**Robot vacuum and mop with lidar: product brief**

**Who and why**
- Households with hard floors and some low carpet that want daily cleaning without supervision.
- Sold by a consumer brand and made for it under contract: 300,000 a year.
- Middle price class: cost matters, but the robot must look and feel solid.

**What it does**
- Vacuums and wet-mops in one pass, along walls and into corners.
- Maps rooms by lidar, looking all round, at least 4 scans a second.
- Picks up hair, dust and pieces up to 8 mm.
- Rubs the floor with the wet cloth at least 80 times a minute.
- Must be able to clean carpet without wetting it.

**Targets**
- At most 380 mm long and wide, brushes included, and 120 mm high.
- At most 4 kg empty. Payload 0.35 kg: at least 0.2 l of water and room for 0.25 l of dirt.
- Drives at 0.3 m/s and crosses sills of 10 mm.
- Cleans for 50 minutes on a charge, counted at 35 W.
- Notices an unseen obstacle at a push below 5 N, from the front or the flank.
- Stops at stairs and when lifted.

**Must fit**
- The brand's charging dock: 20 V, 1 A, through two contacts that touch the robot from below, 70 mm apart and 59 mm behind its nose.

**Use and safety**
- Indoors, with dust, hair, spilled water and damp air.
- The owner empties, refills and clears hair without tools. The battery can be changed with a screwdriver.
- No finger reaches the fan, even with removable parts out.
- Plastics round cells and boards resist ignition. Household appliance safety rules apply.

Processes and suppliers are open.

# The design

**What the brief demands in numbers**

- Full weight: 3.45 kg estimated dry, plus 0.35 kg, is 3.8 kg, or at most 18.6 N on each drive wheel.
- Energy: 35 W for 50 minutes is 29 Wh.
- A collision at 0.3 m/s carries ½ × 3.8 × 0.3² = 0.17 J.
- A 10 mm sill must pass under everything that hangs low, or be met by a ramp.

**1. A round body with everything wet at the rear**

The body is round, so it can turn on the spot beside a wall. From the nose come caster, battery, brushroll, blower and a rear bay. A roll across the full front would be wider, but its 46 mm tunnel would take the place of caster and battery. The 152 mm roll therefore lies between the wheels, 18 mm ahead of their axle.

Dirt chamber and tank form one module, 170 mm wide, that slides out to the rear. Two modules would need a second latch and second guides, and the owner two movements.

**2. Wheels that follow the floor**

The mop plate's lip stands 1.4 mm above the floor and can rise 2 mm. On a 10 mm sill it lifts the tail by 6.6 mm, and wheels fixed to the chassis would rise about 4 mm and lose their grip. Each wheel therefore sits on an arm 55 mm long that drops 28 degrees, or 55 × sin 28° = 26 mm.

A tension spring pulls with about 11 N on a horn 36.5 mm above the pivot: 11 × 36.5 / 55 = 7.3 N at the wheel. That is less than the wheel's share of the dry robot, so the arms rest on their stops and the ride height stays constant. In the last 2.7 degrees of drop a lug presses a switch, which tells that the robot is lifted.

**3. Wheel drive**

- Stages of 13:50, 14:56 and 13:48 give 56.8:1. At 5,200 rpm the 70 mm wheel runs 0.335 m/s.
- Rated torque is 0.0065 × 56.8 × 0.9³ = 0.27 N m, a push of 7.7 N per wheel. The peak is 1.24 N m.
- A 10 mm sill needs 18.6 N × √(35² − 25²) mm = 0.46 N m, which the motor gives for a short time. It also needs a friction of about 1.0 at the edge, hence a soft tyre with 2 mm lugs.
- The tyre slips at about 18.6 × 1.0 × 0.035 = 0.65 N m. The last pinion then carries 34 N, about 26 MPa at the tooth root. A jammed wheel nearly doubles that, to about the yield of damp PA6, until the controller stops the motor, so the 2 A limit must be lowered before release.

The arm is the gearbox, and its motor sleeve is the pivot, so no separate bracket is needed.

**4. A brush unit that lies on the floor**

A roll fixed to the chassis would dig into carpet. Tunnel, duct and motor swing together on trunnions 69 mm behind the roll: it sinks 1.8 mm and rises 4.2 mm. The guard's front slopes at 20 degrees, which leaves 9.9 mm at the mouth for crumbs and lifts the unit over sills.

Gearing of 8.6:1 turns the roll at 1,100 rpm with 0.056 N m. Two elastomer fins alternate with two bristle rows. A comb strips hair, and the guard unclips to free the roll.

**5. Air path**

Air runs through a 50 × 16 mm duct, a flap, the dirt chamber and a pleated filter to the blower, and leaves by slots in the rear rim. The 54 mm impeller turns at 16,155 rpm, a tip speed of 46 m/s. The blower's inlet slots are 7.3 mm wide, and a wall screens blower and lidar belt from the empty bay. Narrow beads press the foam seals at the ports, so the bin shuts with little force.

**6. A cloth that rubs**

A cloth that is only dragged along doesn't rub to and fro. Two spinning discs would have to fit the 96 mm of depth left at the tail, and so cover about 180 mm. One sliding pad covers 280 mm. A crank of 2 mm throw moves it 100 times a minute.

The small gearbox of 54.9:1 gives 0.048 N m, or 24 N at the slide, against a few newtons of drag. A second gearbox of the same kind drives the side brush at 149 rpm. A screw would keep the owner from the hair under this brush, so a tongue in its hub, 1.2 mm thick, clicks into a groove round the shaft. It bends by 0.3 mm and gives to a pull of about 9 N by estimate. Two springs of 1.1 N press the pad down.

Gearbox and pump sit on a tray under the tank, in a dry room, and four spring contacts feed them. For carpet the owner unclips the pad plate.

**7. Lidar above the deck**

A head behind a window in the bumper would not see to the rear. In a turret it looks out through an 8.8 mm slot between three posts. Its axis is taken by the coupler that carries power and data, so the motor stands 42.5 mm behind it and drives by a round belt, 5:1.

**8. Touch and edges**

The bumper moves 4 mm and breaks a light beam after 1.5 mm. Its slots widen to the rear, so a blow on the flank also pushes it back. The nose rises at 32 degrees to just above the bumper's lower edge at 17 mm: a sill either lifts the robot or is felt. Four cliff sensors look down, two ahead of the caster and one ahead of each tyre.

**9. Battery and leads**

Three 2.6 Ah cells hold 28 Wh, too little. Five charge to 21 V, above the dock's 20 V. Four in series give 14.4 V and 37 Wh. Leads run to sockets at the main board's edges. Those of lidar and keys have loops, so they are plugged in before the top closes. Silicone tubes join tank, pump and manifold.

**Making it at 300,000 a year**

- Shells, bin and bumper: moulded PC-ABS, flame-retarded for shells, battery door and bumper, which lie round cells and boards.
- Arms, wheel housings, gear cases and lidar drive: moulded PA6-GF30, for stiffness at bearings, and flame-retarded, since boards stand beside them.
- Blower: moulded PBT-GF30, which keeps its size in damp air, and flame-retarded, since the fan's driver board is screwed to it.
- Gears: moulded acetal and PA6, paired unlike except in the small gearbox's two slower stages.
- Bumper spring and dock contacts: stamped strip. Caster stem: cold-headed.
- Seals, flap and pad: die-cut.
- Bought: motors, pump, cells, lidar head, bearings, sensors, filter, bristles and screws.

**Assembly and service**

1. Fit contacts, switch, cliff, floor and bump sensors, caster and bumper spring to the chassis.
2. Lay in the brush unit and clamp it.
3. Lay in the wheel arms, screw the housings over them and hook the springs.
4. Add side gearbox, blower, obstacle sensors and main board.
5. Build the top with lidar and keys, plug it in, add the rear rim and screw both from below.
6. Slide on the bumper and screw its lower strip.
7. From below fit battery, door, brushroll, guard and side brush. Slide in the bin.

Bin, filter, roll, pad and side brush are made to come off by hand. The battery door has two screws.

**Verdict on each target**

- Size: met. 348 × 341 mm with the side brush's sweep, 105 mm high, against 380 and 120.
- Mass: met by estimate, 3.45 of 4 kg; to be weighed.
- Water and dirt: about 0.24 l and 0.31 l, estimates to be measured.
- Speed: met, 0.335 m/s against 0.3.
- Sill: to be tested. Grip is the limit, not torque; if the lugs slip at the edge, the wheels must be larger.
- Run time: met by calculation with a new pack, 37.4 / 35 h = 64 minutes against 50; the draw is to be measured.
- Hair, dust and pieces of 8 mm: to be tested. The mouth leaves 9.9 mm, the roll's core 9 mm between its ridges.
- Rubs and scans: met, 100 a minute against 80 and 5 a second against 4. Looking all round: missed, since the turret's three posts each hide at least 7 degrees of the view. The buyer must be asked whether gaps that the map fills on the move will do; if not, a ring that passes the laser's light must replace the posts, which the model lacks.
- Walls and corners: to be tested. The side brush reaches 7 mm past the nose and 3 mm past the right flank. Wet-mopping there: missed. The pad stays at least 27 mm inside the flank, so it needs a mount that swings it out, which the model lacks.
- Carpet: to be tested, with the pad plate off and the tank emptied; tubes and manifold may still drip and must be run dry first.
- Push on the bumper: 1.6 to 3 N estimated at the nose, to be tested. The flank's push, through sloping slots, is still to be worked out and tested.
- Lifting, finger access and appliance rules: provided for, to be tested.
- Spilled water: to be tested. Only the filter stands between the dirt chamber and the blower. Dust and damp air: to be tested, as PA6 gears and arms swell and soften.
- Stairs: to be tested. No sensor looks down at the rear, so the robot may back only along the way it came.
- Ignition: provided for round cells and boards by flame-retarded grades, to be tested, except at the parts named here as missed. Blower, arms and gearboxes are also to be tested for strength in these grades. Missed at touch panel, bumper band and sensor covers, which are plain PC. Before release a flame-retarded grade that passes the lamps' light and infrared must be chosen and tried; the model doesn't have it yet. Missed too at the brush housing, whose plain PC-ABS lies 4 mm from the right wheel's encoder board, and at battery socket and main switch, which are plain PA6 and PA66. Before release these three must be of flame-retarded grades, and the housing tested in its new one; the model doesn't have them yet.
- Dock: met, plates 70 mm apart and 59 mm behind the nose; charging is to be tested.
- Service: met for the battery, whose door has two screws. Provided for at bin, filter, fill plug, roll, pad and side brush, whose catches are to be tested to give to a hand and to stay on in use. Missed for hair in the caster, whose clip lies inside. Before release the caster and its roller, whose pin is pressed in, must be made to come off by hand, and tested to stay on in use. Still to be worked out are a catch that lets the fork swivel but gives to a pull, and an axle that clips out of the cheeks without weakening them, since they carry the roller up a sill. The model doesn't have these two changes yet.
- Cost: not costed; quotes are to be asked for. Solid look and feel: to be judged on samples.

**Trade-offs**

- Carpet needs a hand to remove the pad plate, so cleaning mixed floors without supervision is missed until the plate gets a lift, which isn't in the model yet. A full tank moves the centre of mass behind the axle, where the sprung pad supports it. Without the plate, the tank should be emptied.
- Charger and comparator draw about 5 mA, which empties the pack in some three weeks, so the main switch is turned off for storage.
- There is no emergency stop. Lifting, a cliff or a stall stops the drives.

design.py (build123d, millimetres) builds the pieces and their assembly, and ends with product, the parts list, where each made piece names the folder of its shop programs. Its other words: bodies: what moves as one, the first standing still; joins: how the copies of a body hold; joints: a tree, each at 0 in the pose drawn; stops: copies that meet at the end of a range; loops: pins that close a linkage; couples: gears, screws, belts and cables; followers: pushed along until they touch; rolls: how it runs on the floor; springs: their two ends; cables: drawn only; order: each copy with the way it comes from, and how far; show: about six seconds of the product at work; along: threaded on before the wire is fixed; bends: pressed aside as the other moves; limbs: a latch, tab or flap that bends as part of its piece; yearly: how many are made in a year; spec: the ratings, loads, sizes and flows of such a product; drives: what moves each axis; tools: tool points with their payload. Part 1 of 5:

FILE: design.py
"""Round lidar robot vacuum and mop. The nose points to -y, the wheel axle lies along x, the robot's own right side is -x."""

import functools
import math

from build123d import *


# ---------------------------------------------------------------- moulding and screws
WALL, FLOOR_WALL, HEAVY_WALL = 2.0, 2.5, 3.0
DRAFT, TALL_DRAFT = 1.0, 0.6
PILOT, CLEAR, BOSS = 2.3, 3.2, 6.5  # for 2.9 mm thread-forming screws
SMALL_PILOT, SMALL_CLEAR, SMALL_BOSS = 1.75, 2.5, 5.0  # for 2.2 mm thread-forming screws
GLUE_GAP, SHAFT_FLAT = 0.1, 0.4  # play of a bonded seat; depth of the flat on a motor's shaft
EAR, HEAD_ROOM = 9.0, 6.8  # ear under a screw head; bore that lets head and driver in

# ---------------------------------------------------------------- skin
BODY_R, SEAM_Z = 168.0, 35.0  # the rear rim stands on the chassis at the seam
RIM_IN, RIM_TOP, RIM_EDGE, RIM_END_Y = 147.0, 84.5, 83.5, -2.0
DECK_R, DECK_CROWN, DECK_EDGE, DECK_ROUND = 143.5, 84.2, 82.6, 1.6
PLATE_Z, PLATE_TOP = 76.0, 79.2  # the top shell, under deck panels, strip, rim and bumper
LEDGE_FRONT_R, LEDGE_REAR_R, APRON_Z, APRON_LOW, STUD_Z, STUD_SEAT = 158.0, 151.5, 63.0, 51.0, 75.6, 74.4
STRIP_W, STRIP_SKIN, INLAY_Z, SEAM_GAP = 128.0, 2.6, 81.2, 0.5
TURRET = (0.0, -28.0)
SWELL_R, SWELL_TOP, SWELL_FOOT, DISH_Z = 59.0, 86.2, (62.5, 77.0), 84.0
CAP_D, CAP_Z, CAP_TOP, CAP_RING_R, CAP_POST_R, TURRET_HOLE = 93.0, 95.0, 105.0, 41.0, 42.3, 77.0
CAGE_D, CAGE_TOP, CAP_STEP, CAP_BEVEL = 85.0, 93.0, 0.5, 1.0  # the cap's disc stands proud of a ring that falls outward
PANEL_BACK_Y, PANEL_BACK_W, PANEL_FRONT_W, PANEL_LINE_R, PANEL_BEVEL_Z = -108.5, 69.0, 112.0, 135.0, 82.3
BADGE_Y, BADGE_L, BADGE_W = 119.0, 70.0, 14.0
BUMPER_R, BUMPER_Y, BUMPER_IN, BUMPER_END_Y, BUMPER_Z, BUMPER_TRAVEL = 169.0, -3.0, 148.5, -11.5, 23.5, 4.0
BAND_Z, BAND_TOP, BAND_END_Y = 41.0, 71.0, -32.0
BUMPER_WALL = 4.4  # behind the band, where it is recessed by half
RIB_Z, RIB_TOP, RIB_OUT, RIB_END_Y, RIB_GROOVE = 24.5, 35.0, 1.2, -41.0, 0.8
SKIRT_Z, SKIRT_IN = 17.0, 160.0
SKIRT_SCREW_R, SKIRT_SCREW_ANGLES = 165.0, (-82, -49, -16, 16, 49, 82)  # from the nose
GRILLE_ANGLES, GRILLE_TOP = range(133, 163, 2), 62.0  # exhaust slots

# ---------------------------------------------------------------- chassis
FLOOR_Z = 10.0
FLOOR_TOP = FLOOR_Z + FLOOR_WALL
PAN_R, PAN_FLAT_R, PAN_CHAMFER_TOP = 155.0, 152.0, 20.0
NOSE_FLAT_R = 143.0  # from here the front rises at 32 degrees to above the bumper's lower edge, so a sill lifts it or is felt
POST_TOP, POST_D = 66.0, 11.4  # top shell and rim stand on hollow posts, screwed from below
DECK_POSTS = [(s * x, y) for x, y in ((79.5, -125), (59, -62), (112, 95)) for s in (1, -1)]
RIM_POSTS = [(s * x, y) for x, y in ((156, 22), (97, 124)) for s in (1, -1)]
GUIDE_X, GUIDE_Y, GUIDE_W, GUIDE_PEG, GUIDE_ROOF = 38.0, -144.0, 18.0, 5.0, 23.7  # the bumper's pegs and their slots
GUIDE_PLAY, GUIDE_FLARE, TONGUE_W, TONGUE_T = 0.6, 2.5, 10.0, 3.4  # the slots widen to the rear, so a blow on the flank drives the pegs back too
FLANK_Z = 24.0  # outboard of the wheel wells the underside steps up to here, over the ends of the bumper's skirt
BARRIER_SCREW_Y, BEAM_TRAVEL, STOP_X = -128.5, 1.5, (24.0, 34.0)  # travel at which a flag breaks the beam; the bumper's upper stops
BOW_Y, BOW_Z, BOW_T, BOW_W, BOW_MIDDLE, BOW_WING, BOW_ANGLE, BOW_R, BOW_FREE = -141.1, 41.8, 0.4, 8.0, 44.0, 50.6, 8.5, 2.0, 5.5  # 1.6 to 3 N
BOW_FOOT_W, BOW_FOOT_L, BOW_NECK, BOW_SCREWS, BOW_RIB_X = 34.0, 10.0, 1.0, [(s * 11.0, -133.5) for s in (1, -1)], 71.0
EYE_R, EYE_Z, EYE_ANGLES, WALL_EYE_ANGLE = 153.75, 57.0, (-43, 0, 43), -55  # infrared sensors behind the band, from the nose
CLIFFS = [(s * x, y) for x, y in ((62, -133), (114.5, -82)) for s in (1, -1)]  # ahead of the caster, and ahead of each tyre
CLIFF_L, CLIFF_W, CLIFF_H, CLIFF_Z = 20.0, 9.0, 12.0, 17.5
SONAR, SONAR_D = (92.0, -95.0), 14.0
MAIN_SWITCH, MAIN_SWITCH_Z, FINGER_ROOM = (67.0, -94.0), 16.0, 3.0  # sunk in the underside
CONTACTS, CONTACT_L, CONTACT_W, CONTACT_T, CONTACT_TAB, CONTACT_FOLD = [(s * 35.0, -114.0) for s in (1, -1)], 20.0, 16.0, 0.5, 5.0, 3.0
PACK_Y, PACK_L, PACK_W, PACK_PLAY = -77.0, 70.0, 37.5, 0.8  # four 18650 cells of the largest size, two by two
DOOR_Z, DOOR_L, DOOR_W, DOOR_SCREWS = 11.8, 96.0, 43.0, [(s * 43.0, -77.0) for s in (1, -1)]
PACK_Z = DOOR_Z + WALL
PACK_ROOF = PACK_Z + PACK_W + 0.5
PACK_LEAD, PACK_SOCKET_L, PACK_SOCKET_W, PACK_WAY = (-4.0, -68.8), 11.0, 5.0, 3.3  # the pack plugs in as it is pushed home
BOARD_Y, BOARD_Z, BOARD_L, BOARD_W, BOARD_T, BOARD_CORNER, BOARD_HOLE = -100.0, 58.0, 160.0, 56.0, 1.6, 14.0, 2.7
BOARD_POSTS = [(s * x, y) for x, y in ((30, -78), (52, -119)) for s in (1, -1)]
SOCKETS = {"right wheel": (-68.0, -77.0), "blower": (-46.0, -77.0), "lidar": (-19.0, -77.0), "buttons": (-3.0, -77.0), "bin": (11.0, -77.0), "brush": (21.0, -77.0),
           "battery": (43.0, -81.0), "left wheel": (68.0, -77.0), "side brush": (-75.5, -88.0), "right sensors": (-75.5, -103.0), "left sensors": (75.5, -103.0),
           "dock": (38.0, -123.5), "nose": (-38.0, -123.5)}  # JST PH; the battery's is JST VH, and faces the rear
KEYS_Y, KEYS_Z, KEYS_L, KEYS_W, KEYS_SCREW_X, KEY_X, KEY_D = -120.0, 72.0, 64.0, 22.0, 27.0, 14.0, 10.0  # button board
STRIP_SCREWS = [(s * 54.0, y) for y in (-108.0, 60.0, 112.0) for s in (1, -1)]
PANEL_SCREWS = [(x, s * y) for x, y in ((76.0, 100.0), (120.0, 52.0)) for s in (1, -1)]  # of the left deck panel
RIB_T, RIB_HIGH, RIB_LOW, BAY_TOP = 1.8, 34.0, 18.0, 72.0
PAIRED_RIBS = [(86, 78, 166, 78), (86, 95, 166, 95), (86, 112, 166, 112), (110, 40, 110, 166), (143, 8, 166, 8), (36, -62, 59, -62),
               (110, 60, 166, 60), (130, 40, 130, 166)]  # x0, y0, x1, y1, on both sides
LEFT_RIBS = [(38, 16, 38, 60), (38, 35, 103, 35), (-35, -49, 35, -49), (79, -108, 125, -108), (59, -62, 59, -79)]
PROPS = [(62, 16, 62, 46), (86.5, 16, 86.5, 63), (52, 35, 100, 35), (86, 78, 122, 78), (86, 95, 109, 95)]  # walls that carry the top shell under a hand
SCREEN_Y, SCREEN_Z, SCREEN_JOG = 56.5, 50.0, 6.5  # the wall that keeps a hand in the empty bay from blower and belt
LOW_RIBS = [(-20, 16, -20, 55), (0, 16, 0, 55), (20, 16, 20, 55), (-30, 35, 38, 35)]  # under the suction duct
SKID_X, SKID_Y, SKID_Z, MIDDLE_SKID = (84.0, 120.0), 66.0, 6.5, 6.0  # skids that lead a sill on to the mop plate's ramp

# ---------------------------------------------------------------- wheel modules
WHEEL_D, WHEEL_W, TRACK, RIM_D, TYRE_STRETCH, TREAD, LUGS, AXLE_HEX = 70.0, 18.0, 230.0, 61.0, 1.4, 2.0, 20, 8.0
AXLE_Z, RIM_KEYS = WHEEL_D / 2, 12
ARM_L, ARM_DROP = 55.0, 28.0  # pivot to axle; degrees
ARM_X = TRACK / 2 + WHEEL_W / 2 + 1  # the motor's face, from which the arm's own z runs outboard
ARM_DEEP, ARM_SLEEVE_D, ARM_JOURNAL, ARM_SLEEVE_L, ARM_PIN = 13.0, 33.6, 31.6, 24.0, 4.0
HORN_W, HORN_T, HORN_R = 10.0, 3.2, 36.5
WHEEL_STAGES = ((0.5, 13, 50), (0.6, 14, 56), (0.8, 13, 48))  # module, pinion, wheel
SHIFT, BACKLASH, GEAR_PIN = 0.3, 0.15, 2.0  # profile shift of the pinions; backlash in modules
WELL = (101.8, 144.4, -76.0, 41.0)  # outside of the wheel well: x0, x1, y0, y1
ARM_ROOF, WHEEL_ROOF = 60.0, 72.0  # undersides
WELL_SCREWS = [(110.0, 46.5), (150.0, 8.0), (97.0, -79.0)]
ANCHOR_Y, SPRING_D, SPRING_WIRE, SPRING_COILS, SPRING_FREE = 22.0, 7.0, 0.7, 36, 37.0  # free length inside the hooks; the robot's weight keeps the arm on its stop
HORN_NOTCH, ANCHOR_NOTCH = 1.4, 4.0  # the hooks' seats, behind the horn's middle and the post's face
LUG_FACE, LUG_L = 2.0, 5.5  # on the horn; it presses the wheel-drop switch in the arm's last 2.7 degrees
SWITCH_X, SWITCH_Y, SWITCH_Z, SWITCH_PRESSED = 129.4, -28.1, 66.0, 9.0  # its lever's degrees with the arm down
CAN_D, CAN_BOSS, CAN_SHAFT, CAN_SCREWS = 27.7, 10.0, 2.3, 16.0  # face of 360 and 385 motors

# ---------------------------------------------------------------- caster
CASTER, CASTER_WELL, CASTER_ROOF, CASTER_TRAIL, CUP_Z, CUP_ROOF = (0.0, -124.0), 40.0, 27.0, 6.0, 13.5, 23.5
CHEEK_Z, CHEEK_ANGLE = 3.5, 30.0  # the fork's cheeks are skids, which carry the roller up a sill
ROLLER_D, ROLLER_W, ROLLER_PIN, STEM_D, STEM_L, STEM_HEAD, STEM_Z, STEM_GROOVE_Z = 20.0, 13.0, 3.0, 4.0, 16.0, (7.0, 1.3), 21.6, 35.2

# ---------------------------------------------------------------- brush unit
ROLL_Y, ROLL_D, ROLL_L, CORE_D, CORE_BORE, ROLL_VEE, FIN_T, FIN_ROOT = -18.0, 40.0, 152.0, 22.0, 18.0, 3.5, 2.0, 11.0
ROLL_Z = ROLL_D / 2
ROLL_JOURNAL, ROLL_SQUARE = 8.0, 5.5  # the journal suits bearing 688
TUFT_PITCH, COMB_R, COMB_T = 4.8, 17.5, 1.3  # the comb reaches between every second pair of tufts
TUNNEL_R, TUNNEL_X0, TUNNEL_X1, MOUTH_Z = 21.0, -98.7, 79.5, 6.2
RAMP_Y, RAMP_ANGLE = -3.0, 20.0
DUCT_W, DUCT_H, DUCT_END_Y, PORT_Y = 50.0, 16.0, 57.9, 59.6  # inside of the suction duct; where duct and blower meet the bin's seals
DUCT_Z = ROLL_Z + WALL + DUCT_H / 2
FLOAT_Y, FLOAT_DOWN, FLOAT_UP, TRUNNION_D = 51.0, 1.5, 3.5, 4.8
FLOAT_EAR, CLAMP_L, CLAMP_W = (42.0, -46.0), 9.0, 6.6  # the ears that stop it both ways; the clamps over ears and trunnions
BRUSH_STAGES = (WHEEL_STAGES[1], (0.8, 13, 28))
BRUSH_CASE_DEEP, BRUSH_CASE_EAR = 16.5, 26.0
GUARD_L, GUARD_W, GUARD_MOUTH, WIPER_Y = 199.6, 50.0, (-19.0, 15.5), 20.0
GUARD_CLIPS, CLIP_W, CLIP_Y, CLIP_T, CATCH_Z = [(63, -1), (-63, -1), (33, 1), (-33, 1)], 8.0, 24.1, {-1: 1.2, 1: 2.0}, 24.0  # the rear ones are longer

# ---------------------------------------------------------------- small gearbox of side brush and mop
SMALL_STAGE, SMALL_PIN, SMALL_LEVEL, SMALL_FACE = (0.5, 10, 38), 1.5, 2.9, 2.5
SMALL_CASE_W, SMALL_CASE_H, SMALL_JOURNAL, SMALL_SQUARE, SMALL_EARS = 25.0, 11.6, 8.0, 5.5, [(18.0, 14.5), (18.0, -14.5)]
FLAT_D, FLAT_BOSS, FLAT_SHAFT, FLAT_SCREWS = 24.4, 6.0, 2.0, 17.0  # face of 300 and 310 motors
SIDE, SIDE_DISH_Z, SIDE_HUB_D, SIDE_HUB_Z, SIDE_PHASE, TUFT_LONG, TUFT_SHORT = (-93.0, -101.0), 15.0, 30.0, 3.5, 65.0, 79.0, 33.0

# ---------------------------------------------------------------- blower
BLOWER, IMPELLER_D, BLOWER_EYE, BLADES = (-63.0, 25.0), 54.0, 24.0, 9
SCROLL_Z, SCROLL_TOP, FAN_Z, FAN_BOARD, FAN_PCD = 47.5, 62.0, 61.0, 9.5, 34.0
BEAD_W, BEAD_H = 1.2, 1.6  # a narrow bead presses each foam seal, so the forces stay small
PLENUM, PLENUM_Z, PLENUM_FOOT = (-86.0, -40.0, 8.0, PORT_Y - BEAD_H), 15.4, 17.0
BLOWER_SCREWS = [(-77.0, 17.0), (-49.0, 17.0), (-49.0, 48.0)]
SCROLL_SCREWS = [(22.0, 24.5), (-2.0, -36.0), (-35.5, -10.0)]  # from the blower's axis
OUTLET = (-75.5, -49.5, 21.0, 40.0)  # window from filter to blower: x0, x1, z0, z1

# ---------------------------------------------------------------- lidar drive
LIDAR_Z, LIDAR_BEARING_Z, BELT_Z, BELT_D, TABLE_D, PULLEY_D, BELT_SPAN = 60.0, 65.0, 67.0, 2.0, 58.0, 10.0, 42.5
TABLE_TOP, HEAD_D, HEAD_TOP = 79.0, 74.0, 100.0
LIDAR_SCREWS = [(s * 28.0, y) for y in (-33.0, 33.0) for s in (1, -1)]  # from the turret's axis
HEAD_SCREW_R = 22.0

# ---------------------------------------------------------------- bin, tank and mop
BIN_W, BIN_Y, BIN_Z, BIN_TOP, BIN_OUT, BIN_WALL, PARTITION, BIN_STOP_Z = 170.0, 62.0, 12.6, 70.0, 115.0, HEAVY_WALL, WALL, 15.6
DIRT_END_Y, TANK_Z, FILL, FILL_D, VENT_D = 106.5, 19.6, (-60.0, 130.0), 18.0, 3.0  # the tank's underside lies over the drive tray
POCKET, POCKET_ROOF, MOTOR_ROOF = (-42.0, 23.0, 121.0), 42.0, 64.5  # dry room of the mop drive, open to the tray: x0, x1, y0
TRAY_SEAL_T, TRAY_RIM_Z, TRAY_SCREWS = 1.5, 18.6, [(s * x, y) for x, y in ((73, 136), (50, 149)) for s in (1, -1)]  # the foam is squeezed by a third
FILTER, FILTER_TOP, PLEATS = (-80.8, -31.0, 68.5, 87.5), 58.5, 42
FLAP_T, FLAP_LAP, FLAP_HINGE_Z, FLAP_OPEN = 0.5, 2.5, 41.0, 60.0  # suction lifts it; it falls shut when the blower stops
HINGE_Y, HINGE_Z, HINGE_D, HINGE_CLEAR, LID_EDGE_Y = 99.9, 67.5, 4.8, 6.4, 105.3  # the open lid leans on the tank lid's edge
LID_SEAT, LID_SEAL_T, LID_RIBS, LID_RIB_Z = 68.0, 3.0, (67.3, 84.0), 60.0  # the foam is squeezed by a third
HOOK_W, HOOK_BARB_W, HOOK_Y, HOOK_T, HOOK_Z, HOOK_PULL, HOOK_TAB = 20.0, 8.0, 59.3, 1.3, 56.0, 4.5, 5.0  # the lid's catch; degrees that free it
LATCH_W, LATCH_ROOT_Y, LATCH_Y, LATCH_GRIP_Z, LATCH_LIP, LATCH_PRESS = 20.0, 127.0, 153.0, 48.0, 4.0, 4.2  # a finger has 18 mm over the lip
TROUGH_Z = 44.8  # the open trough round the latch drains to the outside, and its floor stops the latch
MOP, MOP_BOX_Z, MOP_THROW, CRANK_D, CRANK_PIN = (8.0, 142.0), 25.0, 2.0, 10.0, 4.0
SLIDE_Y, SLIDE_Z, SLIDE_W, MOP_GUIDE_X, MOP_GUIDE_D, GUIDE_HEAD = 127.0, 10.3, 14.0, 52.0, 7.0, 1.3
PAD_T, PAD_R, PAD_Y, PLATE_Y, PLATE_RIB_Z, PLATE_RAMP = 3.0, 163.0, 83.5, 72.0, 7.6, 30.0
PAD_SINK, PAD_RISE, PAD_PIN_X, PAD_PIN_D, PAD_PIN_Z = 1.0, 2.0, 30.0, 4.0, 5.1  # the plate floats on two pins
PAD_SPRING_D, PAD_SPRING_WIRE, PAD_SPRING_COILS, PAD_SPRING_FREE = 9.5, 0.5, 3, 10.0  # 1.1 N each
PAD_CLIP_Y, PAD_CLIP_L, PAD_CLIP_W, PAD_CLIP_Z, PAD_CLIP_OPEN = (100.0, 152.0), 22.0, 5.0, 7.3, 3.3  # a pull of 10 N takes the plate off, for carpets
NOZZLES, MANIFOLD_W, MANIFOLD_WALL, MANIFOLD_INLET = [(28.0 * (k - 2.5), 117.0) for k in range(6)], 6.4, 1.6, -62.0
PUMP, PUMP_L, PUMP_W, PUMP_PORTS, TUBE_Z, TUBE_D, DRAIN_X = (-23.0, 138.0), 34.0, 10.0, 2.5, 17.0, 3.0, -58.0
BIN_PLUG, BIN_PLUG_W, BIN_PLUG_Y, PIN_BLOCK_Y, PLUNGER_D = (75.4, 22.0), 12.0, 62.5, 55.5, 2.0  # x, z; the pins meet the bin's front end on
BIN_WAYS = [(x, z) for z in (3.0, -3.0) for x in (-3.0, 3.0)]  # plus and minus of the mop motor, then of the pump
LEAD_Y, LEAD_Z = 122.0, 24.4  # their leads leave the tunnel here
SEAL_T, SEAL_W, DUCT_SEAL = 4.0, 4.0, 6.0  # squeezed by about a quarter under bead or wall; the duct's is thicker and wider, since the brush unit swings on it


# ================================================================ outlines and drafted features
def polar(r, angle, at=(0, 0)):
    return at[0] + r * math.cos(math.radians(angle)), at[1] + r * math.sin(math.radians(angle))


def slope(height, draft=DRAFT):
    return height * math.tan(math.radians(draft))


def facing_up(wire):
    face = Face(wire)
    return face if face.normal_at().Z > 0 else -face


def poly(points, r=0):
    face = facing_up(Wire.make_polygon([(*p, 0) for p in points]))
    return facing_up(face.fillet_2d(r, face.vertices()).outer_wire()) if r else face


def rect(x0, x1, y0, y1, r=0):
    (x0, x1), (y0, y1) = sorted((x0, x1)), sorted((y0, y1))
    return poly([(x0, y0), (x1, y0), (x1, y1), (x0, y1)], r)


def pad(at, length, width, r=0, angle=0):
    """A rectangle about a point."""
    return rect(-length / 2, length / 2, -width / 2, width / 2, r).moved(Location((*at, 0), angle))


def path(*points):
    """A closed outline. A point in a list lies on an arc between its neighbours."""
    spots, edges = [*points, points[0]], []
    for k, spot in enumerate(spots[1:], 1):
        if isinstance(spots[k - 1], list):
            edges.append(Edge.make_three_point_arc(spots[k - 2], tuple(spots[k - 1]), spot))
        elif not isinstance(spot, list):
            edges.append(Edge.make_line(spots[k - 1], spot))
    return facing_up(Wire(edges))


def hull(*circles, grow=0.0):
    """The band round circles (x, y, r), listed anticlockwise."""
    normals = []
    for (ax, ay, ar), (bx, by, br) in zip(circles, circles[1:] + circles[:1]):
        normals.append(math.degrees(math.atan2(by - ay, bx - ax) - math.acos((ar - br) / math.hypot(bx - ax, by - ay))))
    points = []
    for k, (x, y, r) in enumerate(circles):
        start, sweep = normals[k - 1], (normals[k] - normals[k - 1]) % 360
        points += [polar(r + grow, start, (x, y)), list(polar(r + grow, start + sweep / 2, (x, y))), polar(r + grow, start + sweep, (x, y))]
    return path(*points)


def slot(a, b, width):
    return hull((*a, width / 2), (*b, width / 2))


def segment(r, y, half=None):
    """The part of a circle about the origin that lies behind y, cut to a half width if one is given."""
    if half is None:
        x = math.sqrt(r * r - y * y)
        return path((-x, y), (x, y), [0, r])
    back = math.sqrt(r * r - half * half)
    return path((-half, y), (half, y), (half, back), [0, r], (-half, back))


def grown(outline, by):
    return facing_up(outline.outer_wire().offset_2d(by, kind=Kind.INTERSECTION))


def prism(outline, z0, z1, draft=DRAFT):
    """The outline at z0, narrowing toward z1; a negative draft widens it."""
    start = Plane((0, 0, z0), (1, 0, 0), (0, 0, 1 if z1 > z0 else -1))
    solid = Solid.extrude(outline.moved(Location((0, 0, z0))), (0, 0, z1 - z0))
    return solid.draft([f for f in solid.faces() if abs(f.normal_at().Z) < 0.5], start, draft) if draft else solid


def post(at, d, z0, z1, draft=DRAFT):
    """A round of diameter d at z0, narrowing toward z1; a negative draft widens it."""
    start, high = Plane((*at, z0), (1, 0, 0), (0, 0, 1 if z1 > z0 else -1)), abs(z1 - z0)
    return Solid.make_cone(d / 2, d / 2 - slope(high, draft), high, start) if draft else Solid.make_cylinder(d / 2, high, start)


def pin(at, d, z0, z1):
    return post(at, d, z0, z1, 0)


def block(x0, x1, y0, y1, z0, z1):
    return prism(rect(x0, x1, y0, y1), z0, z1, 0)


def turned(*profile, at=(0, 0), seam=90):
    """A profile of (r, z), as for path(), revolved about an upright axis."""
    return Solid.revolve(path(*profile).moved(Location(Plane.XZ)), 360, Axis.Z).moved(Location((*at, 0), seam))


ALONG_X = Location(Plane.YZ)  # outlines in (y, z), heights along +x
ALONG_Y = Location(Plane.XZ)  # outlines in (x, z), heights along -y
ORIGIN, FAR = (0.0, 0.0), 200.0


def flat(shapes):
    return [s for item in shapes for s in (item if isinstance(item, list) else [item])]


def join(*shapes):
    add(flat(shapes))


def cut(*shapes):
    add(flat(shapes), mode=Mode.SUBTRACT)


def keep(shape):
    add(shape, mode=Mode.INTERSECT)


def both(shape):
    return [shape, shape.mirror(Plane.YZ)]


def lead_in(at, d, z, way, size=0.4):
    """The chamfer at the mouth of a bore that runs from z upward (way 1) or downward (-1)."""
    return post(at, d + 2 * size + 0.2, z - 0.1 * way, z + (size + 0.05) * way, 45)


def pilots(points, z, depth, d=PILOT):
    """Cored pilot holes with a lead-in; a negative depth runs down from z."""
    return [post(p, d, z, z + depth, TALL_DRAFT) + lead_in(p, d, z, math.copysign(1, depth), 0.3) for p in points]


def flatted(d, z0, z1):
    """A round with a flat toward +x."""
    return pin(ORIGIN, d, z0, z1) - block(d / 2 - SHAFT_FLAT, d, -d, d, z0, z1)


def knurl(d, z0, z1):
    """The grooves of a straight knurl. Its crests stand 0.1 proud of the shank, and are drawn level with it"""
    return [prism(pad(polar(d / 2, a), 0.25, 0.25, angle=a + 45), z0, z1, 0) for a in range(15, 360, 30)]


def from_nose(r, angle, at=ORIGIN):
    return polar(r, angle - 90, at)


def sector(r0, r1, a0, a1):
    """A piece of a ring, between angles from the nose."""
    return path(from_nose(r1, a0), list(from_nose(r1, (a0 + a1) / 2)), from_nose(r1, a1), from_nose(r0, a1), list(from_nose(r0, (a0 + a1) / 2)), from_nose(r0, a0))


def radial(at):
    """The turn that lays a piece's x along the rim at this point."""
    return math.degrees(math.atan2(at[1], at[0])) + 90


def shifted(points, by):
    return [(x + by[0], y + by[1]) for x, y in points]


# ================================================================ skin
CAGE_POSTS = [from_nose(CAP_POST_R, a) for a in (0, 120, 240)]
CAP_POSTS = shifted(CAGE_POSTS, TURRET)
STUDS = STRIP_SCREWS + [(s * x, y) for x, y in PANEL_SCREWS for s in (1, -1)]
KEYS_POSTS = [(s * KEYS_SCREW_X, KEYS_Y) for s in (1, -1)]
KEY_PADS = [(s * KEY_X, KEYS_Y) for s in (1, -1)]
SKIRT_SCREWS = [from_nose(SKIRT_SCREW_R, a) for a in SKIRT_SCREW_ANGLES]  # from the bumper's centre


@functools.cache
def crown(drop=0.0, inset=0.0):
    """All that lies under the deck's shallow dome, lowered by drop, and inside its rounded edge."""
    height = lambda x: DECK_CROWN - drop - (DECK_CROWN - DECK_EDGE) * (x / DECK_R) ** 2
    r, corner = DECK_R - inset, max(DECK_ROUND - drop, 0.2)
    x = r - corner - slope(height(r) - corner - PLATE_TOP, 2)
    centre = (x, height(x) - corner)
    return turned((0, PLATE_TOP - 1), (r + slope(1, 2), PLATE_TOP - 1), polar(corner, 0, centre), list(polar(corner, 45, centre)), (x, height(x)),
                  [r / 2, height(r / 2)], (0, height(0)), seam=0)


def panel_outline():
    """The touch panel, open to the front."""
    back, front, y = PANEL_BACK_W / 2, PANEL_FRONT_W / 2, -DECK_R - 6
    face = poly([(-front, y), (front, y), (back, PANEL_BACK_Y), (-back, PANEL_BACK_Y)])
    return facing_up(face.fillet_2d(14, face.vertices().group_by(Axis.Y)[-1]).outer_wire())


def badge_outline(gap=0.0):
    half = (BADGE_L - BADGE_W) / 2
    return slot((-half, BADGE_Y), (half, BADGE_Y), BADGE_W + 2 * gap)


def swell(drop=0.0):
    """The rise round the turret: oval at its foot, round at its crest."""
    rows = [(SWELL_FOOT[0], SWELL_FOOT[1] + 6, 83.2), (SWELL_FOOT[0] - 1.2, SWELL_FOOT[1] - 6, 84.6), (SWELL_R, SWELL_R + 0.5, SWELL_TOP)]
    rings = [Wire([Edge.make_ellipse(b - drop, a - drop, Plane((*TURRET, z - drop), (0, 1, 0), (0, 0, 1)))]) for a, b, z in rows]
    return Solid.make_loft(rings)


def dish(drop=0.0):
    """The hollow between the crest and the turret."""
    foot, top = DISH_Z - drop, SWELL_TOP - drop
    return turned((0, foot), (CAP_D / 2, foot), [CAP_D / 2 + 6, foot + 0.7], (SWELL_R - 1.2, top + 0.1), (SWELL_R - 1.2, top + 3), (0, top + 3), at=TURRET)


def make_top_shell():
    """Closes the chassis and carries lidar, strip and deck panels; its apron hangs behind the bumper."""
    lidar = shifted(LIDAR_SCREWS, TURRET)
    apron = lambda a0, a1, z: prism(sector(LEDGE_FRONT_R - 0.2 - FLOOR_WALL, LEDGE_FRONT_R - 0.2, a0, a1), PLATE_Z, z, TALL_DRAFT)
    with BuildPart() as shell:
        join(post(ORIGIN, 2 * LEDGE_REAR_R, PLATE_Z, PLATE_TOP), prism(segment(LEDGE_FRONT_R, 1 - RIM_END_Y).rotate(Axis.Z, 180), PLATE_Z, PLATE_TOP))
        join(apron(-56, 56, APRON_Z), both(apron(5, 38, APRON_LOW)), both(apron(69, 88.5, SEAM_Z + 1)))
        join([prism(sector(LEDGE_REAR_R - 0.2 - FLOOR_WALL, LEDGE_REAR_R - 0.2, *ends), PLATE_Z, SEAM_Z + 5.5, TALL_DRAFT)
              for ends in ((90, 124), (134, 143), (-107, -90))])  # open at the exhaust
        join([post(p, BOSS, PLATE_Z, POST_TOP) for p in DECK_POSTS], [post(p, BOSS, PLATE_Z, LIDAR_Z + WALL) for p in lidar],
             [post(p, EAR, PLATE_Z, STUD_SEAT) for p in STUDS])
        join([prism(rect(s * 58, s * 59.5, BIN_Y + 6, 105), PLATE_Z, BIN_TOP + WALL + 0.4) for s in (1, -1)])  # rails that keep the bin's lid down
        stop_y = BUMPER_Y + BUMPER_TRAVEL + 0.2 - math.sqrt((BUMPER_R - BUMPER_WALL) ** 2 - STOP_X[1] ** 2)
        join(both(prism(rect(*STOP_X, stop_y, -LEDGE_REAR_R), PLATE_Z, PLATE_TOP)))  # these take a knock high on the bumper
        x, y = DUCT_W / 2 + DUCT_SEAL + 1, SCREEN_Y - SCREEN_JOG  # the screen steps forward round the tab of the bin's lid
        screen = [rect(BLOWER[0] - 17, WALL - x, SCREEN_Y, SCREEN_Y + WALL), rect(-x, x, y, y + WALL), *both(rect(x - WALL, x, y, SCREEN_Y + WALL))]
        join([prism(outline, PLATE_Z, SCREEN_Z, TALL_DRAFT) for outline in screen])
        join(post((TURRET[0], TURRET[1] + BELT_SPAN), 4, PLATE_Z, BELT_Z + 2.9))  # keeps the lidar's pulley on its shaft
        cut(pilots(DECK_POSTS, POST_TOP, 9.5), pilots(lidar, LIDAR_Z + WALL, 13))
        cut(pin(TURRET, TURRET_HOLE, PLATE_Z, PLATE_TOP))
        cut([pin(p, SMALL_CLEAR, STUD_SEAT, PLATE_TOP) + post(p, SMALL_BOSS + 0.3, STUD_Z, PLATE_TOP, -DRAFT) for p in STUDS])
        cut(prism(pad((0, KEYS_Y), KEYS_L - 2, KEYS_W - 6, 3), PLATE_Z, PLATE_TOP, 0))
    return shell.part


def panel_room(inset, drop):
    return prism(rect(STRIP_W / 2 + SEAM_GAP + inset, FAR, -FAR, FAR), PLATE_TOP, DECK_CROWN + 1, 2) & crown(drop, inset)


def make_deck_panel():
    """The left one; turned half round it is the right one."""
    with BuildPart() as panel:
        join(panel_room(0, 0))
        cut(panel_room(FLOOR_WALL, HEAVY_WALL))
        join([post(p, SMALL_BOSS, DECK_EDGE - 0.5, STUD_Z) for p in PANEL_SCREWS])
        cut(pilots(PANEL_SCREWS, STUD_Z, 5.8, SMALL_PILOT))
    return panel.part


def strip_room(inset, drop):
    """What lies under the centre strip's top, lowered by drop and inside its edge."""
    room = (prism(pad(ORIGIN, STRIP_W - 2 * inset, 2 * FAR), PLATE_TOP - 1, SWELL_TOP, 2) & crown(drop, inset)) + swell(drop) - dish(drop)
    return room - prism(grown(panel_outline(), inset + 0.2), INLAY_Z - drop, SWELL_TOP, 0) - prism(badge_outline(inset + 0.2), INLAY_Z - drop, SWELL_TOP, 0)


def make_centre_strip():
    with BuildPart() as strip:
        join(strip_room(0, 0))
        cut(prism(grown(panel_outline(), 0.2), PANEL_BEVEL_Z, SWELL_TOP - 2, -45))  # bevel round the touch panel
        cut(block(-FAR, FAR, -FAR, FAR, PLATE_TOP - 2, PLATE_TOP), strip_room(STRIP_SKIN, STRIP_SKIN))
        join([post(p, SMALL_BOSS, DECK_EDGE - 0.3, STUD_Z) for p in STRIP_SCREWS])
        join([post(p, SMALL_BOSS, INLAY_Z - 0.5, KEYS_Z + BOARD_T) for p in KEYS_POSTS])
        cut(pilots(STRIP_SCREWS, STUD_Z, 5.8, SMALL_PILOT), pilots(KEYS_POSTS, KEYS_Z + BOARD_T, 6, SMALL_PILOT))
        cut(pin(TURRET, TURRET_HOLE, PLATE_TOP, SWELL_TOP), [pin(p, SMALL_CLEAR, PLATE_TOP, SWELL_TOP) for p in CAP_POSTS])
        cut([pin(p, KEY_D + 4, PLATE_TOP, SWELL_TOP) for p in KEY_PADS])  # for the touch pads and their lamps
    return strip.part


def make_touch_panel():
    with BuildPart() as panel:
        extrude(panel_outline().moved(Location((0, 0, INLAY_Z))), DECK_CROWN - INLAY_Z)
        keep(crown(0, 0.2))
        cut(pin(ORIGIN, 2 * PANEL_LINE_R + 1, DECK_EDGE - 0.1, DECK_CROWN) - pin(ORIGIN, 2 * PANEL_LINE_R - 1, INLAY_Z, SWELL_TOP))  # crease across the panel
    return panel.part


def make_badge():
    with BuildPart() as badge:
        extrude(badge_outline().moved(Location((0, 0, INLAY_Z))), DECK_CROWN - INLAY_Z)
        keep(crown())
    return badge.part


def make_turret_cage():
    """A ring with three posts, between which the lidar looks out."""
    with BuildPart() as cage:
        join(post(ORIGIN, CAGE_D, DISH_Z, DISH_Z + WALL), [post(p, SMALL_BOSS + 0.2, DISH_Z, CAGE_TOP) for p in CAGE_POSTS])
        cut(post(ORIGIN, TURRET_HOLE, DISH_Z, DISH_Z + WALL, -DRAFT), [post(p, SMALL_CLEAR, DISH_Z, CAGE_TOP, -TALL_DRAFT) for p in CAGE_POSTS])
    return cage.part


def make_turret_cap():
    r, ring = CAP_D / 2, CAP_TOP - CAP_STEP
    with BuildPart() as cap:
        with BuildSketch(Plane.XZ):
            with BuildLine():
                Polyline((0, CAP_TOP), (CAP_RING_R - 0.4, CAP_TOP), (CAP_RING_R, ring - 0.4), (CAP_RING_R + 0.5, ring - 0.4), (CAP_RING_R + 0.6, ring),
                         (r - 0.6, ring - CAP_BEVEL), (r - 0.2, ring - CAP_BEVEL - 0.4), (r, CAP_Z), (r - WALL, CAP_Z), (r - WALL - 0.2, ring - CAP_BEVEL - WALL + 0.4),
                         (CAP_RING_R - 0.5, ring - WALL - 0.2), (CAP_RING_R - 2.5, CAP_TOP - WALL), (0, CAP_TOP - WALL), close=True)
            make_face()
        revolve(axis=Axis.Z)
        join([post(p, SMALL_BOSS + 0.6, CAP_TOP - WALL, CAGE_TOP) for p in CAGE_POSTS])
        cut(pilots(CAGE_POSTS, CAGE_TOP, 7.4, SMALL_PILOT))
    return cap.part


def lip(inner, outer):
    """Profile of the sloping top of rim and bumper, from the outer wall's inside round to its outside."""
    return [(inner + FLOOR_WALL, RIM_TOP - FLOOR_WALL), (inner + FLOOR_WALL - 0.1, PLATE_TOP + 0.2), (inner, PLATE_TOP + 0.2), (inner + 0.1, RIM_TOP - 0.5),
            (inner + 0.6, RIM_TOP),
            (outer - 0.6, RIM_EDGE), (outer, RIM_EDGE - 0.6)]


def leaning(y, z, way):
    """All beyond y on the side way (1 or -1), behind a face that leans by the draft from height z."""
    return ALONG_X * prism(poly([(y - way * slope(FAR - z, TALL_DRAFT), FAR), (y + way * slope(z, TALL_DRAFT), 0), (way * FAR, 0), (way * FAR, FAR)]), -FAR, FAR, 0)


def rim_openings():
    """The exhaust slots, and the mouth of the bin's bay."""
    bay = prism(rect(-BIN_W / 2 - 1.1, BIN_W / 2 + 1.1, BIN_Y, BODY_R + 5), SEAM_Z, BIN_TOP + WALL + 0.4, TALL_DRAFT)
    return [bay] + [prism(pad(polar(BODY_R - 1, a), 8, 3.4, angle=a), SEAM_Z, GRILLE_TOP, TALL_DRAFT) for a in GRILLE_ANGLES]


def make_rear_rim():
    top_r, inside = BODY_R - 0.5, BODY_R - HEAVY_WALL
    with BuildPart() as rim:
        join(turned((BODY_R, SEAM_Z), (inside, SEAM_Z), (inside - 0.5, RIM_EDGE - FLOOR_WALL), *lip(RIM_IN, top_r), seam=-90))
        ends = [(RIM_END_Y - 1, RIM_EDGE - 1), (RIM_END_Y - 1, PLATE_TOP + 0.2), (RIM_END_Y + WALL + 0.5, PLATE_TOP + 0.2), (RIM_END_Y + WALL + 0.6, RIM_EDGE - 1)]
        join(both(ALONG_X * prism(poly(ends), RIM_IN + 1, inside + 0.5, 0)))  # closed ends, beside the bumper's
        cut(leaning(RIM_END_Y, SEAM_Z, -1))
        join([post(p, BOSS + 0.3, RIM_EDGE - 1, POST_TOP) for p in RIM_POSTS])
        join(prism(rect(-LATCH_W / 2, LATCH_W / 2, LATCH_Y + 0.2, LATCH_Y + 0.2 + WALL), BIN_TOP + WALL + 0.4, RIM_EDGE - 1, -TALL_DRAFT))  # the bin's latch catches here
        join(both(prism(rect(4, 5.6, LATCH_Y + 1, inside + 1), BIN_TOP + WALL + 0.4, RIM_EDGE - 1, -TALL_DRAFT)))  # and slides on these until it is home
        cut(pilots(RIM_POSTS, POST_TOP, 15))
        cut(rim_openings())
    return rim.part


def bumper_r(z):
    """The bumper's outside at a height."""
    return BUMPER_R - slope(z - RIB_TOP, TALL_DRAFT)


def band_solid(gap):
    """The glossy band, or with a gap its recess."""
    z0, z1 = BAND_Z - gap, BAND_TOP + gap
    ring = turned((bumper_r(z0) + gap, z0), (bumper_r(z1) + gap, z1), (bumper_r(z1) - WALL, z1 - 0.5), (bumper_r(z0) - WALL, z0 + 0.5))
    return ring - leaning(BAND_END_Y - BUMPER_Y + 2 * gap, BAND_Z, 1)


def eye_windows():
    """Openings behind the band, drawn toward the nose."""
    spots = [from_nose(BUMPER_R, a) for a in (*EYE_ANGLES, WALL_EYE_ANGLE)]
    return [ALONG_Y * prism(pad((x, EYE_Z), -y / 8, 14, 3), 20 - y, -y - 18) for x, y in spots]


def make_bumper():
    inside, top_r = BUMPER_R - FLOOR_WALL, bumper_r(RIM_EDGE)
    with BuildPart() as bumper:
        join(turned((BUMPER_R + 0.1, BUMPER_Z), (inside, BUMPER_Z), (inside - 0.2, BAND_Z - 3), (BUMPER_R - BUMPER_WALL + 0.5, BAND_Z - 1),
                    (BUMPER_R - BUMPER_WALL, RIM_EDGE - FLOOR_WALL),
                    *lip(BUMPER_IN, top_r), (BUMPER_R, RIB_TOP)))
        rib = turned((BUMPER_R - 1, BUMPER_Z), (BUMPER_R + RIB_OUT - 0.5, BUMPER_Z), (BUMPER_R + RIB_OUT, RIB_Z), (BUMPER_R + RIB_OUT - 0.2, RIB_TOP - 1),
                     (BUMPER_R - 1, RIB_TOP + 0.6))
        join(rib - leaning(RIB_END_Y - BUMPER_Y, RIB_Z, 1))
        join([post(p, SMALL_BOSS - 0.4, BUMPER_Z, RIM_EDGE - 1, -TALL_DRAFT) for p in SKIRT_SCREWS])
        groove = turned((BUMPER_R + 0.2, RIB_TOP - 0.1), (BUMPER_R - RIB_GROOVE, RIB_TOP), (BUMPER_R - RIB_GROOVE, RIB_TOP + RIB_GROOVE), (BUMPER_R + 0.2, RIB_TOP + RIB_GROOVE + 0.1))
        cut(groove - leaning(RIB_END_Y - BUMPER_Y, RIB_Z, 1))
        seat = BOW_Y - BUMPER_Y - BOW_T + 0.1 - slope(BOW_RIB_X - BOW_MIDDLE / 2, BOW_ANGLE)
        join(both(prism(rect(BOW_RIB_X - 1.6, BOW_RIB_X, seat - 4.6, seat), BOW_Z - 1, RIM_EDGE - 1, -TALL_DRAFT)))  # the leaf presses on these
        cut(leaning(BUMPER_END_Y - BUMPER_Y, BUMPER_Z, 1), band_solid(0.2), eye_windows(), pilots(SKIRT_SCREWS, BUMPER_Z, 9, SMALL_PILOT))
    return bumper.part


def make_bumper_skirt():
    """The strip under the bumper: its pegs run in the chassis' slots, and their flags break the light barriers."""
    pegs = [(s * GUIDE_X, GUIDE_Y - BUMPER_Y) for s in (1, -1)]
    under = BUMPER_Z - WALL
    with BuildPart() as skirt:
        join(turned((SKIRT_IN, BUMPER_Z), (BUMPER_R, BUMPER_Z), (BUMPER_R - 0.1, SKIRT_Z + 2.5), (BUMPER_R - 0.8, SKIRT_Z), (BUMPER_R - 1.6, SKIRT_Z),
             (BUMPER_R - 1.75, under), (SKIRT_IN, under)))
        join(both(block(WELL[1], FAR, -FAR, 0, under, BUMPER_Z) & pin(ORIGIN, 2 * SKIRT_IN + 1, 0, FAR)))  # these run under the chassis' flanks and hold the ends down
        cut(block(-FAR, FAR, BUMPER_END_Y - BUMPER_Y, FAR, 0, FAR))
        cut(both(Pos(0, -BUMPER_Y) * prism(well_outline(-BUMPER_TRAVEL - 0.5), under, BUMPER_Z, 0)))  # room round the wheel wells, for a blow from any side
        join([prism(rect(x - TONGUE_W / 2, x + TONGUE_W / 2, -FAR, y + 4, 1), BUMPER_Z, BUMPER_Z - TONGUE_T) & pin(ORIGIN, 2 * BUMPER_R - 2.4, 0, FAR) for x, y in pegs])
        join([post(p, GUIDE_PEG, BUMPER_Z, GUIDE_ROOF + FLOOR_WALL - 0.2) + prism(pad(p, 1.6, GUIDE_PEG - 0.8), BUMPER_Z, GUIDE_ROOF + 9) for p in pegs])
        cut([post(p, 2.4, BUMPER_Z - TONGUE_T, BUMPER_Z + 1) for p in pegs], [pin(p, SMALL_CLEAR, under, BUMPER_Z) for p in SKIRT_SCREWS])
    return skirt.part


def make_bumper_spring():
    """A bowed leaf across the nose, drawn with its middle flat on z = 0; the wings stand forward, the foot backward."""
    t, r, half = BOW_T, BOW_R, BOW_MIDDLE / 2
    arc = lambda radius, a: polar(radius, a - 90, (half, t + r))
    tip = lambda radius: polar(BOW_WING, BOW_ANGLE, arc(radius, BOW_ANGLE))
    wing = path((0, 0), (half, 0), list(arc(r + t, BOW_ANGLE / 2)), arc(r + t, BOW_ANGLE), tip(r + t), tip(r), arc(r, BOW_ANGLE), list(arc(r, BOW_ANGLE / 2)),
                (half, t), (0, t))
    bend = (-BOW_NECK, -r)
    foot = path((0, 0), (0, t), (-BOW_NECK, t), list(polar(r + t, 135, bend)), (-BOW_NECK - r - t, -r), (-BOW_NECK - r - t, -r - BOW_FOOT_L),
                (-BOW_NECK - r, -r - BOW_FOOT_L), (-BOW_NECK - r, -r), list(polar(r, 135, bend)), (-BOW_NECK, 0))
    with BuildPart() as spring:
        join(both(ALONG_Y * prism(wing, 0, -BOW_W, 0)), ALONG_X * prism(foot, -BOW_FOOT_W / 2, BOW_FOOT_W / 2, 0))
        cut([ALONG_Y * pin((x, BOW_Y - y), CLEAR, 0, 10) for x, y in BOW_SCREWS])
    return spring.part


def make_bumper_band():
    with BuildPart() as band:
        join(band_solid(0))
    return band.part


# ================================================================ chassis
BOW_FOOT_Z = BOW_Z - BOW_NECK - BOW_R - BOW_T
SIDE_BOX_Z = SIDE_DISH_Z + FLOOR_WALL
BARRIER_Z = GUIDE_ROOF + FLOOR_WALL
PIVOT = (-ARM_L, AXLE_Z)  # y, z
EYES = [from_nose(EYE_R, a) for a in (*EYE_ANGLES, WALL_EYE_ANGLE)]
BAY_HALF = BIN_W / 2 - 0.3  # at the floor
CLIFF_TURNS = [radial(p) for p in CLIFFS[:2]] + [0, 0]
TRUNNION_X = DUCT_W / 2 + WALL + 0.4  # the duct's side


def well_outline(inset=0.0):
    x0, x1, y0, y1 = WELL
    return rect(x0 + inset, x1 - inset, y0 + inset, y1 - inset, 5 - inset)


def underside(inset, flat_r=PAN_FLAT_R):
    """All above the chassis' floor and the chamfer round it."""
    z, rise = FLOOR_Z + inset, (PAN_CHAMFER_TOP - FLOOR_Z) / (BODY_R - PAN_FLAT_R)
    r = flat_r - 0.3 * inset
    return turned((0, z), (r, z), (FAR, z + rise * (FAR - r)), (FAR, FAR), (0, FAR))


def pan(inset, floor=None):
    """The chassis' outside: round at the rear, smaller inside the bumper, with a bulge at each wheel and a step beside it."""
    floor = inset if floor is None else floor
    steps = both(block(WELL[1] - 5, FAR, -FAR, FAR, 0, FLANK_Z + inset))
    front = post(ORIGIN, 2 * (PAN_R - inset), SEAM_Z, FLOOR_Z - 1) - steps + both(prism(well_outline(inset), SEAM_Z, FLOOR_Z - 1, TALL_DRAFT))
    rear = prism(segment(BODY_R - inset, RIM_END_Y + inset), SEAM_Z, FLOOR_Z - 1)
    return (front & underside(floor, NOSE_FLAT_R)) + (rear & underside(floor))


def recesses(wall):
    """The hollows of the underside, grown by a wall: door, battery, caster, side brush, main switch, bumper guides, blower screws."""
    low, half = FLOOR_Z - 1, GUIDE_W / 2 + wall
    return [prism(pad((0, PACK_Y), DOOR_L + 0.5 + 2 * wall, DOOR_W + 0.5 + 2 * wall, 4 + wall), PACK_Z + wall, low, -DRAFT),
            prism(pad((0, PACK_Y), PACK_L + PACK_PLAY + 1.6 * wall, PACK_W + PACK_PLAY + 1.6 * wall, 1 + wall), PACK_ROOF + 0.8 * wall, low, -TALL_DRAFT),
            post(CASTER, CASTER_WELL + 1.6 * wall, CASTER_ROOF + wall, low, -DRAFT),
            post(SIDE, SIDE_HUB_D + 2.5 + 2 * wall, SIDE_DISH_Z + wall, low, -DRAFT),
            prism(pad(MAIN_SWITCH, MAIN_W + 2 * (FINGER_ROOM + wall), MAIN_L + 2 * (FINGER_ROOM + wall), 2 + wall), MAIN_SWITCH_Z + wall, low, -DRAFT),
            *both(prism(rect(GUIDE_X - half, GUIDE_X + half, -BODY_R, GUIDE_Y + 11 + wall), GUIDE_ROOF + wall, low, -DRAFT)),
            *[post(p, HEAD_ROOM + 1.2 * wall, PLENUM_FOOT - FLOOR_WALL + wall, low, -DRAFT) for p in BLOWER_SCREWS]]

def post_bores(wall=0.0):
    bore = lambda points, d, top: [post(p, d + 2 * wall, top + wall, FLOOR_Z - 1, -TALL_DRAFT) for p in points]
    return bore(DECK_POSTS + RIM_POSTS, HEAD_ROOM, POST_TOP - FLOOR_WALL) + bore(BOARD_POSTS[2:], 3.4, BOARD_Z - 14)


def saddles():
    """Bearings of the left arm, half in the chassis and half in the wheel housing."""
    return [ALONG_X * pin(PIVOT, ARM_JOURNAL + 0.3, WELL[0] - 1, ARM_X), ALONG_X * pin(PIVOT, ARM_PIN + 0.2, ARM_X, WELL[1] + 2)]


def bay_mouth():
    return prism(rect(-BAY_HALF - 0.1, BAY_HALF + 0.1, 120, FAR), FLOOR_Z - 1, SEAM_Z + 1, -TALL_DRAFT)


def cliff_outlines(grow):
    return [pad(at, CLIFF_L + 2 * grow, CLIFF_W + 2 * grow, max(1 + grow, 0.5), turn) for at, turn in zip(CLIFFS, CLIFF_TURNS)]


def floated(y, z, angle):
    """The height of a point of the brush unit when this has swung up by the angle."""
    return DUCT_Z + (z - DUCT_Z) * math.cos(math.radians(angle)) + (FLOAT_Y - y) * math.sin(math.radians(angle))


EAR_TIP = FLOAT_EAR[1] - EAR / 2
CLAMPS = [place for s in (1, -1) for place in (  # the screw, the clamp's underside, and the way it points
    ((s * (TRUNNION_X + 3.9), FLOAT_Y - CLAMP_L), DUCT_Z + TRUNNION_D / 2 + 0.15, 90),
    ((s * (FLOAT_EAR[0] + CLAMP_L), FLOAT_EAR[1] - 2.5), floated(EAR_TIP, ROLL_Z + WALL, FLOAT_UP), 90 + 90 * s))]


def skid(x, width=2.2, sole=1.0):
    """Falls at 16 degrees, and rises steeply behind."""
    side = poly([(SKID_Y - sole - 13, FLOOR_Z + 0.5), (SKID_Y - sole + 1, SKID_Z), (SKID_Y + 1, SKID_Z), (SKID_Y + 5, FLOOR_Z + 0.5)])
    return (ALONG_X * prism(side, x - width, x + width, 0)) & prism(rect(x - width / 2, x + width / 2, 0, FAR), FLOOR_Z + 0.5, SKID_Z)


def rib(x0, y0, x1, y1, top, thick=RIB_T):
    """A rib on the floor, along x or y."""
    dx, dy = (thick / 2, 0) if x0 == x1 else (0, thick / 2)
    return prism(rect(x0 - dx, x1 + dx, y0 - dy, y1 + dy), FLOOR_TOP - 1, top, TALL_DRAFT)
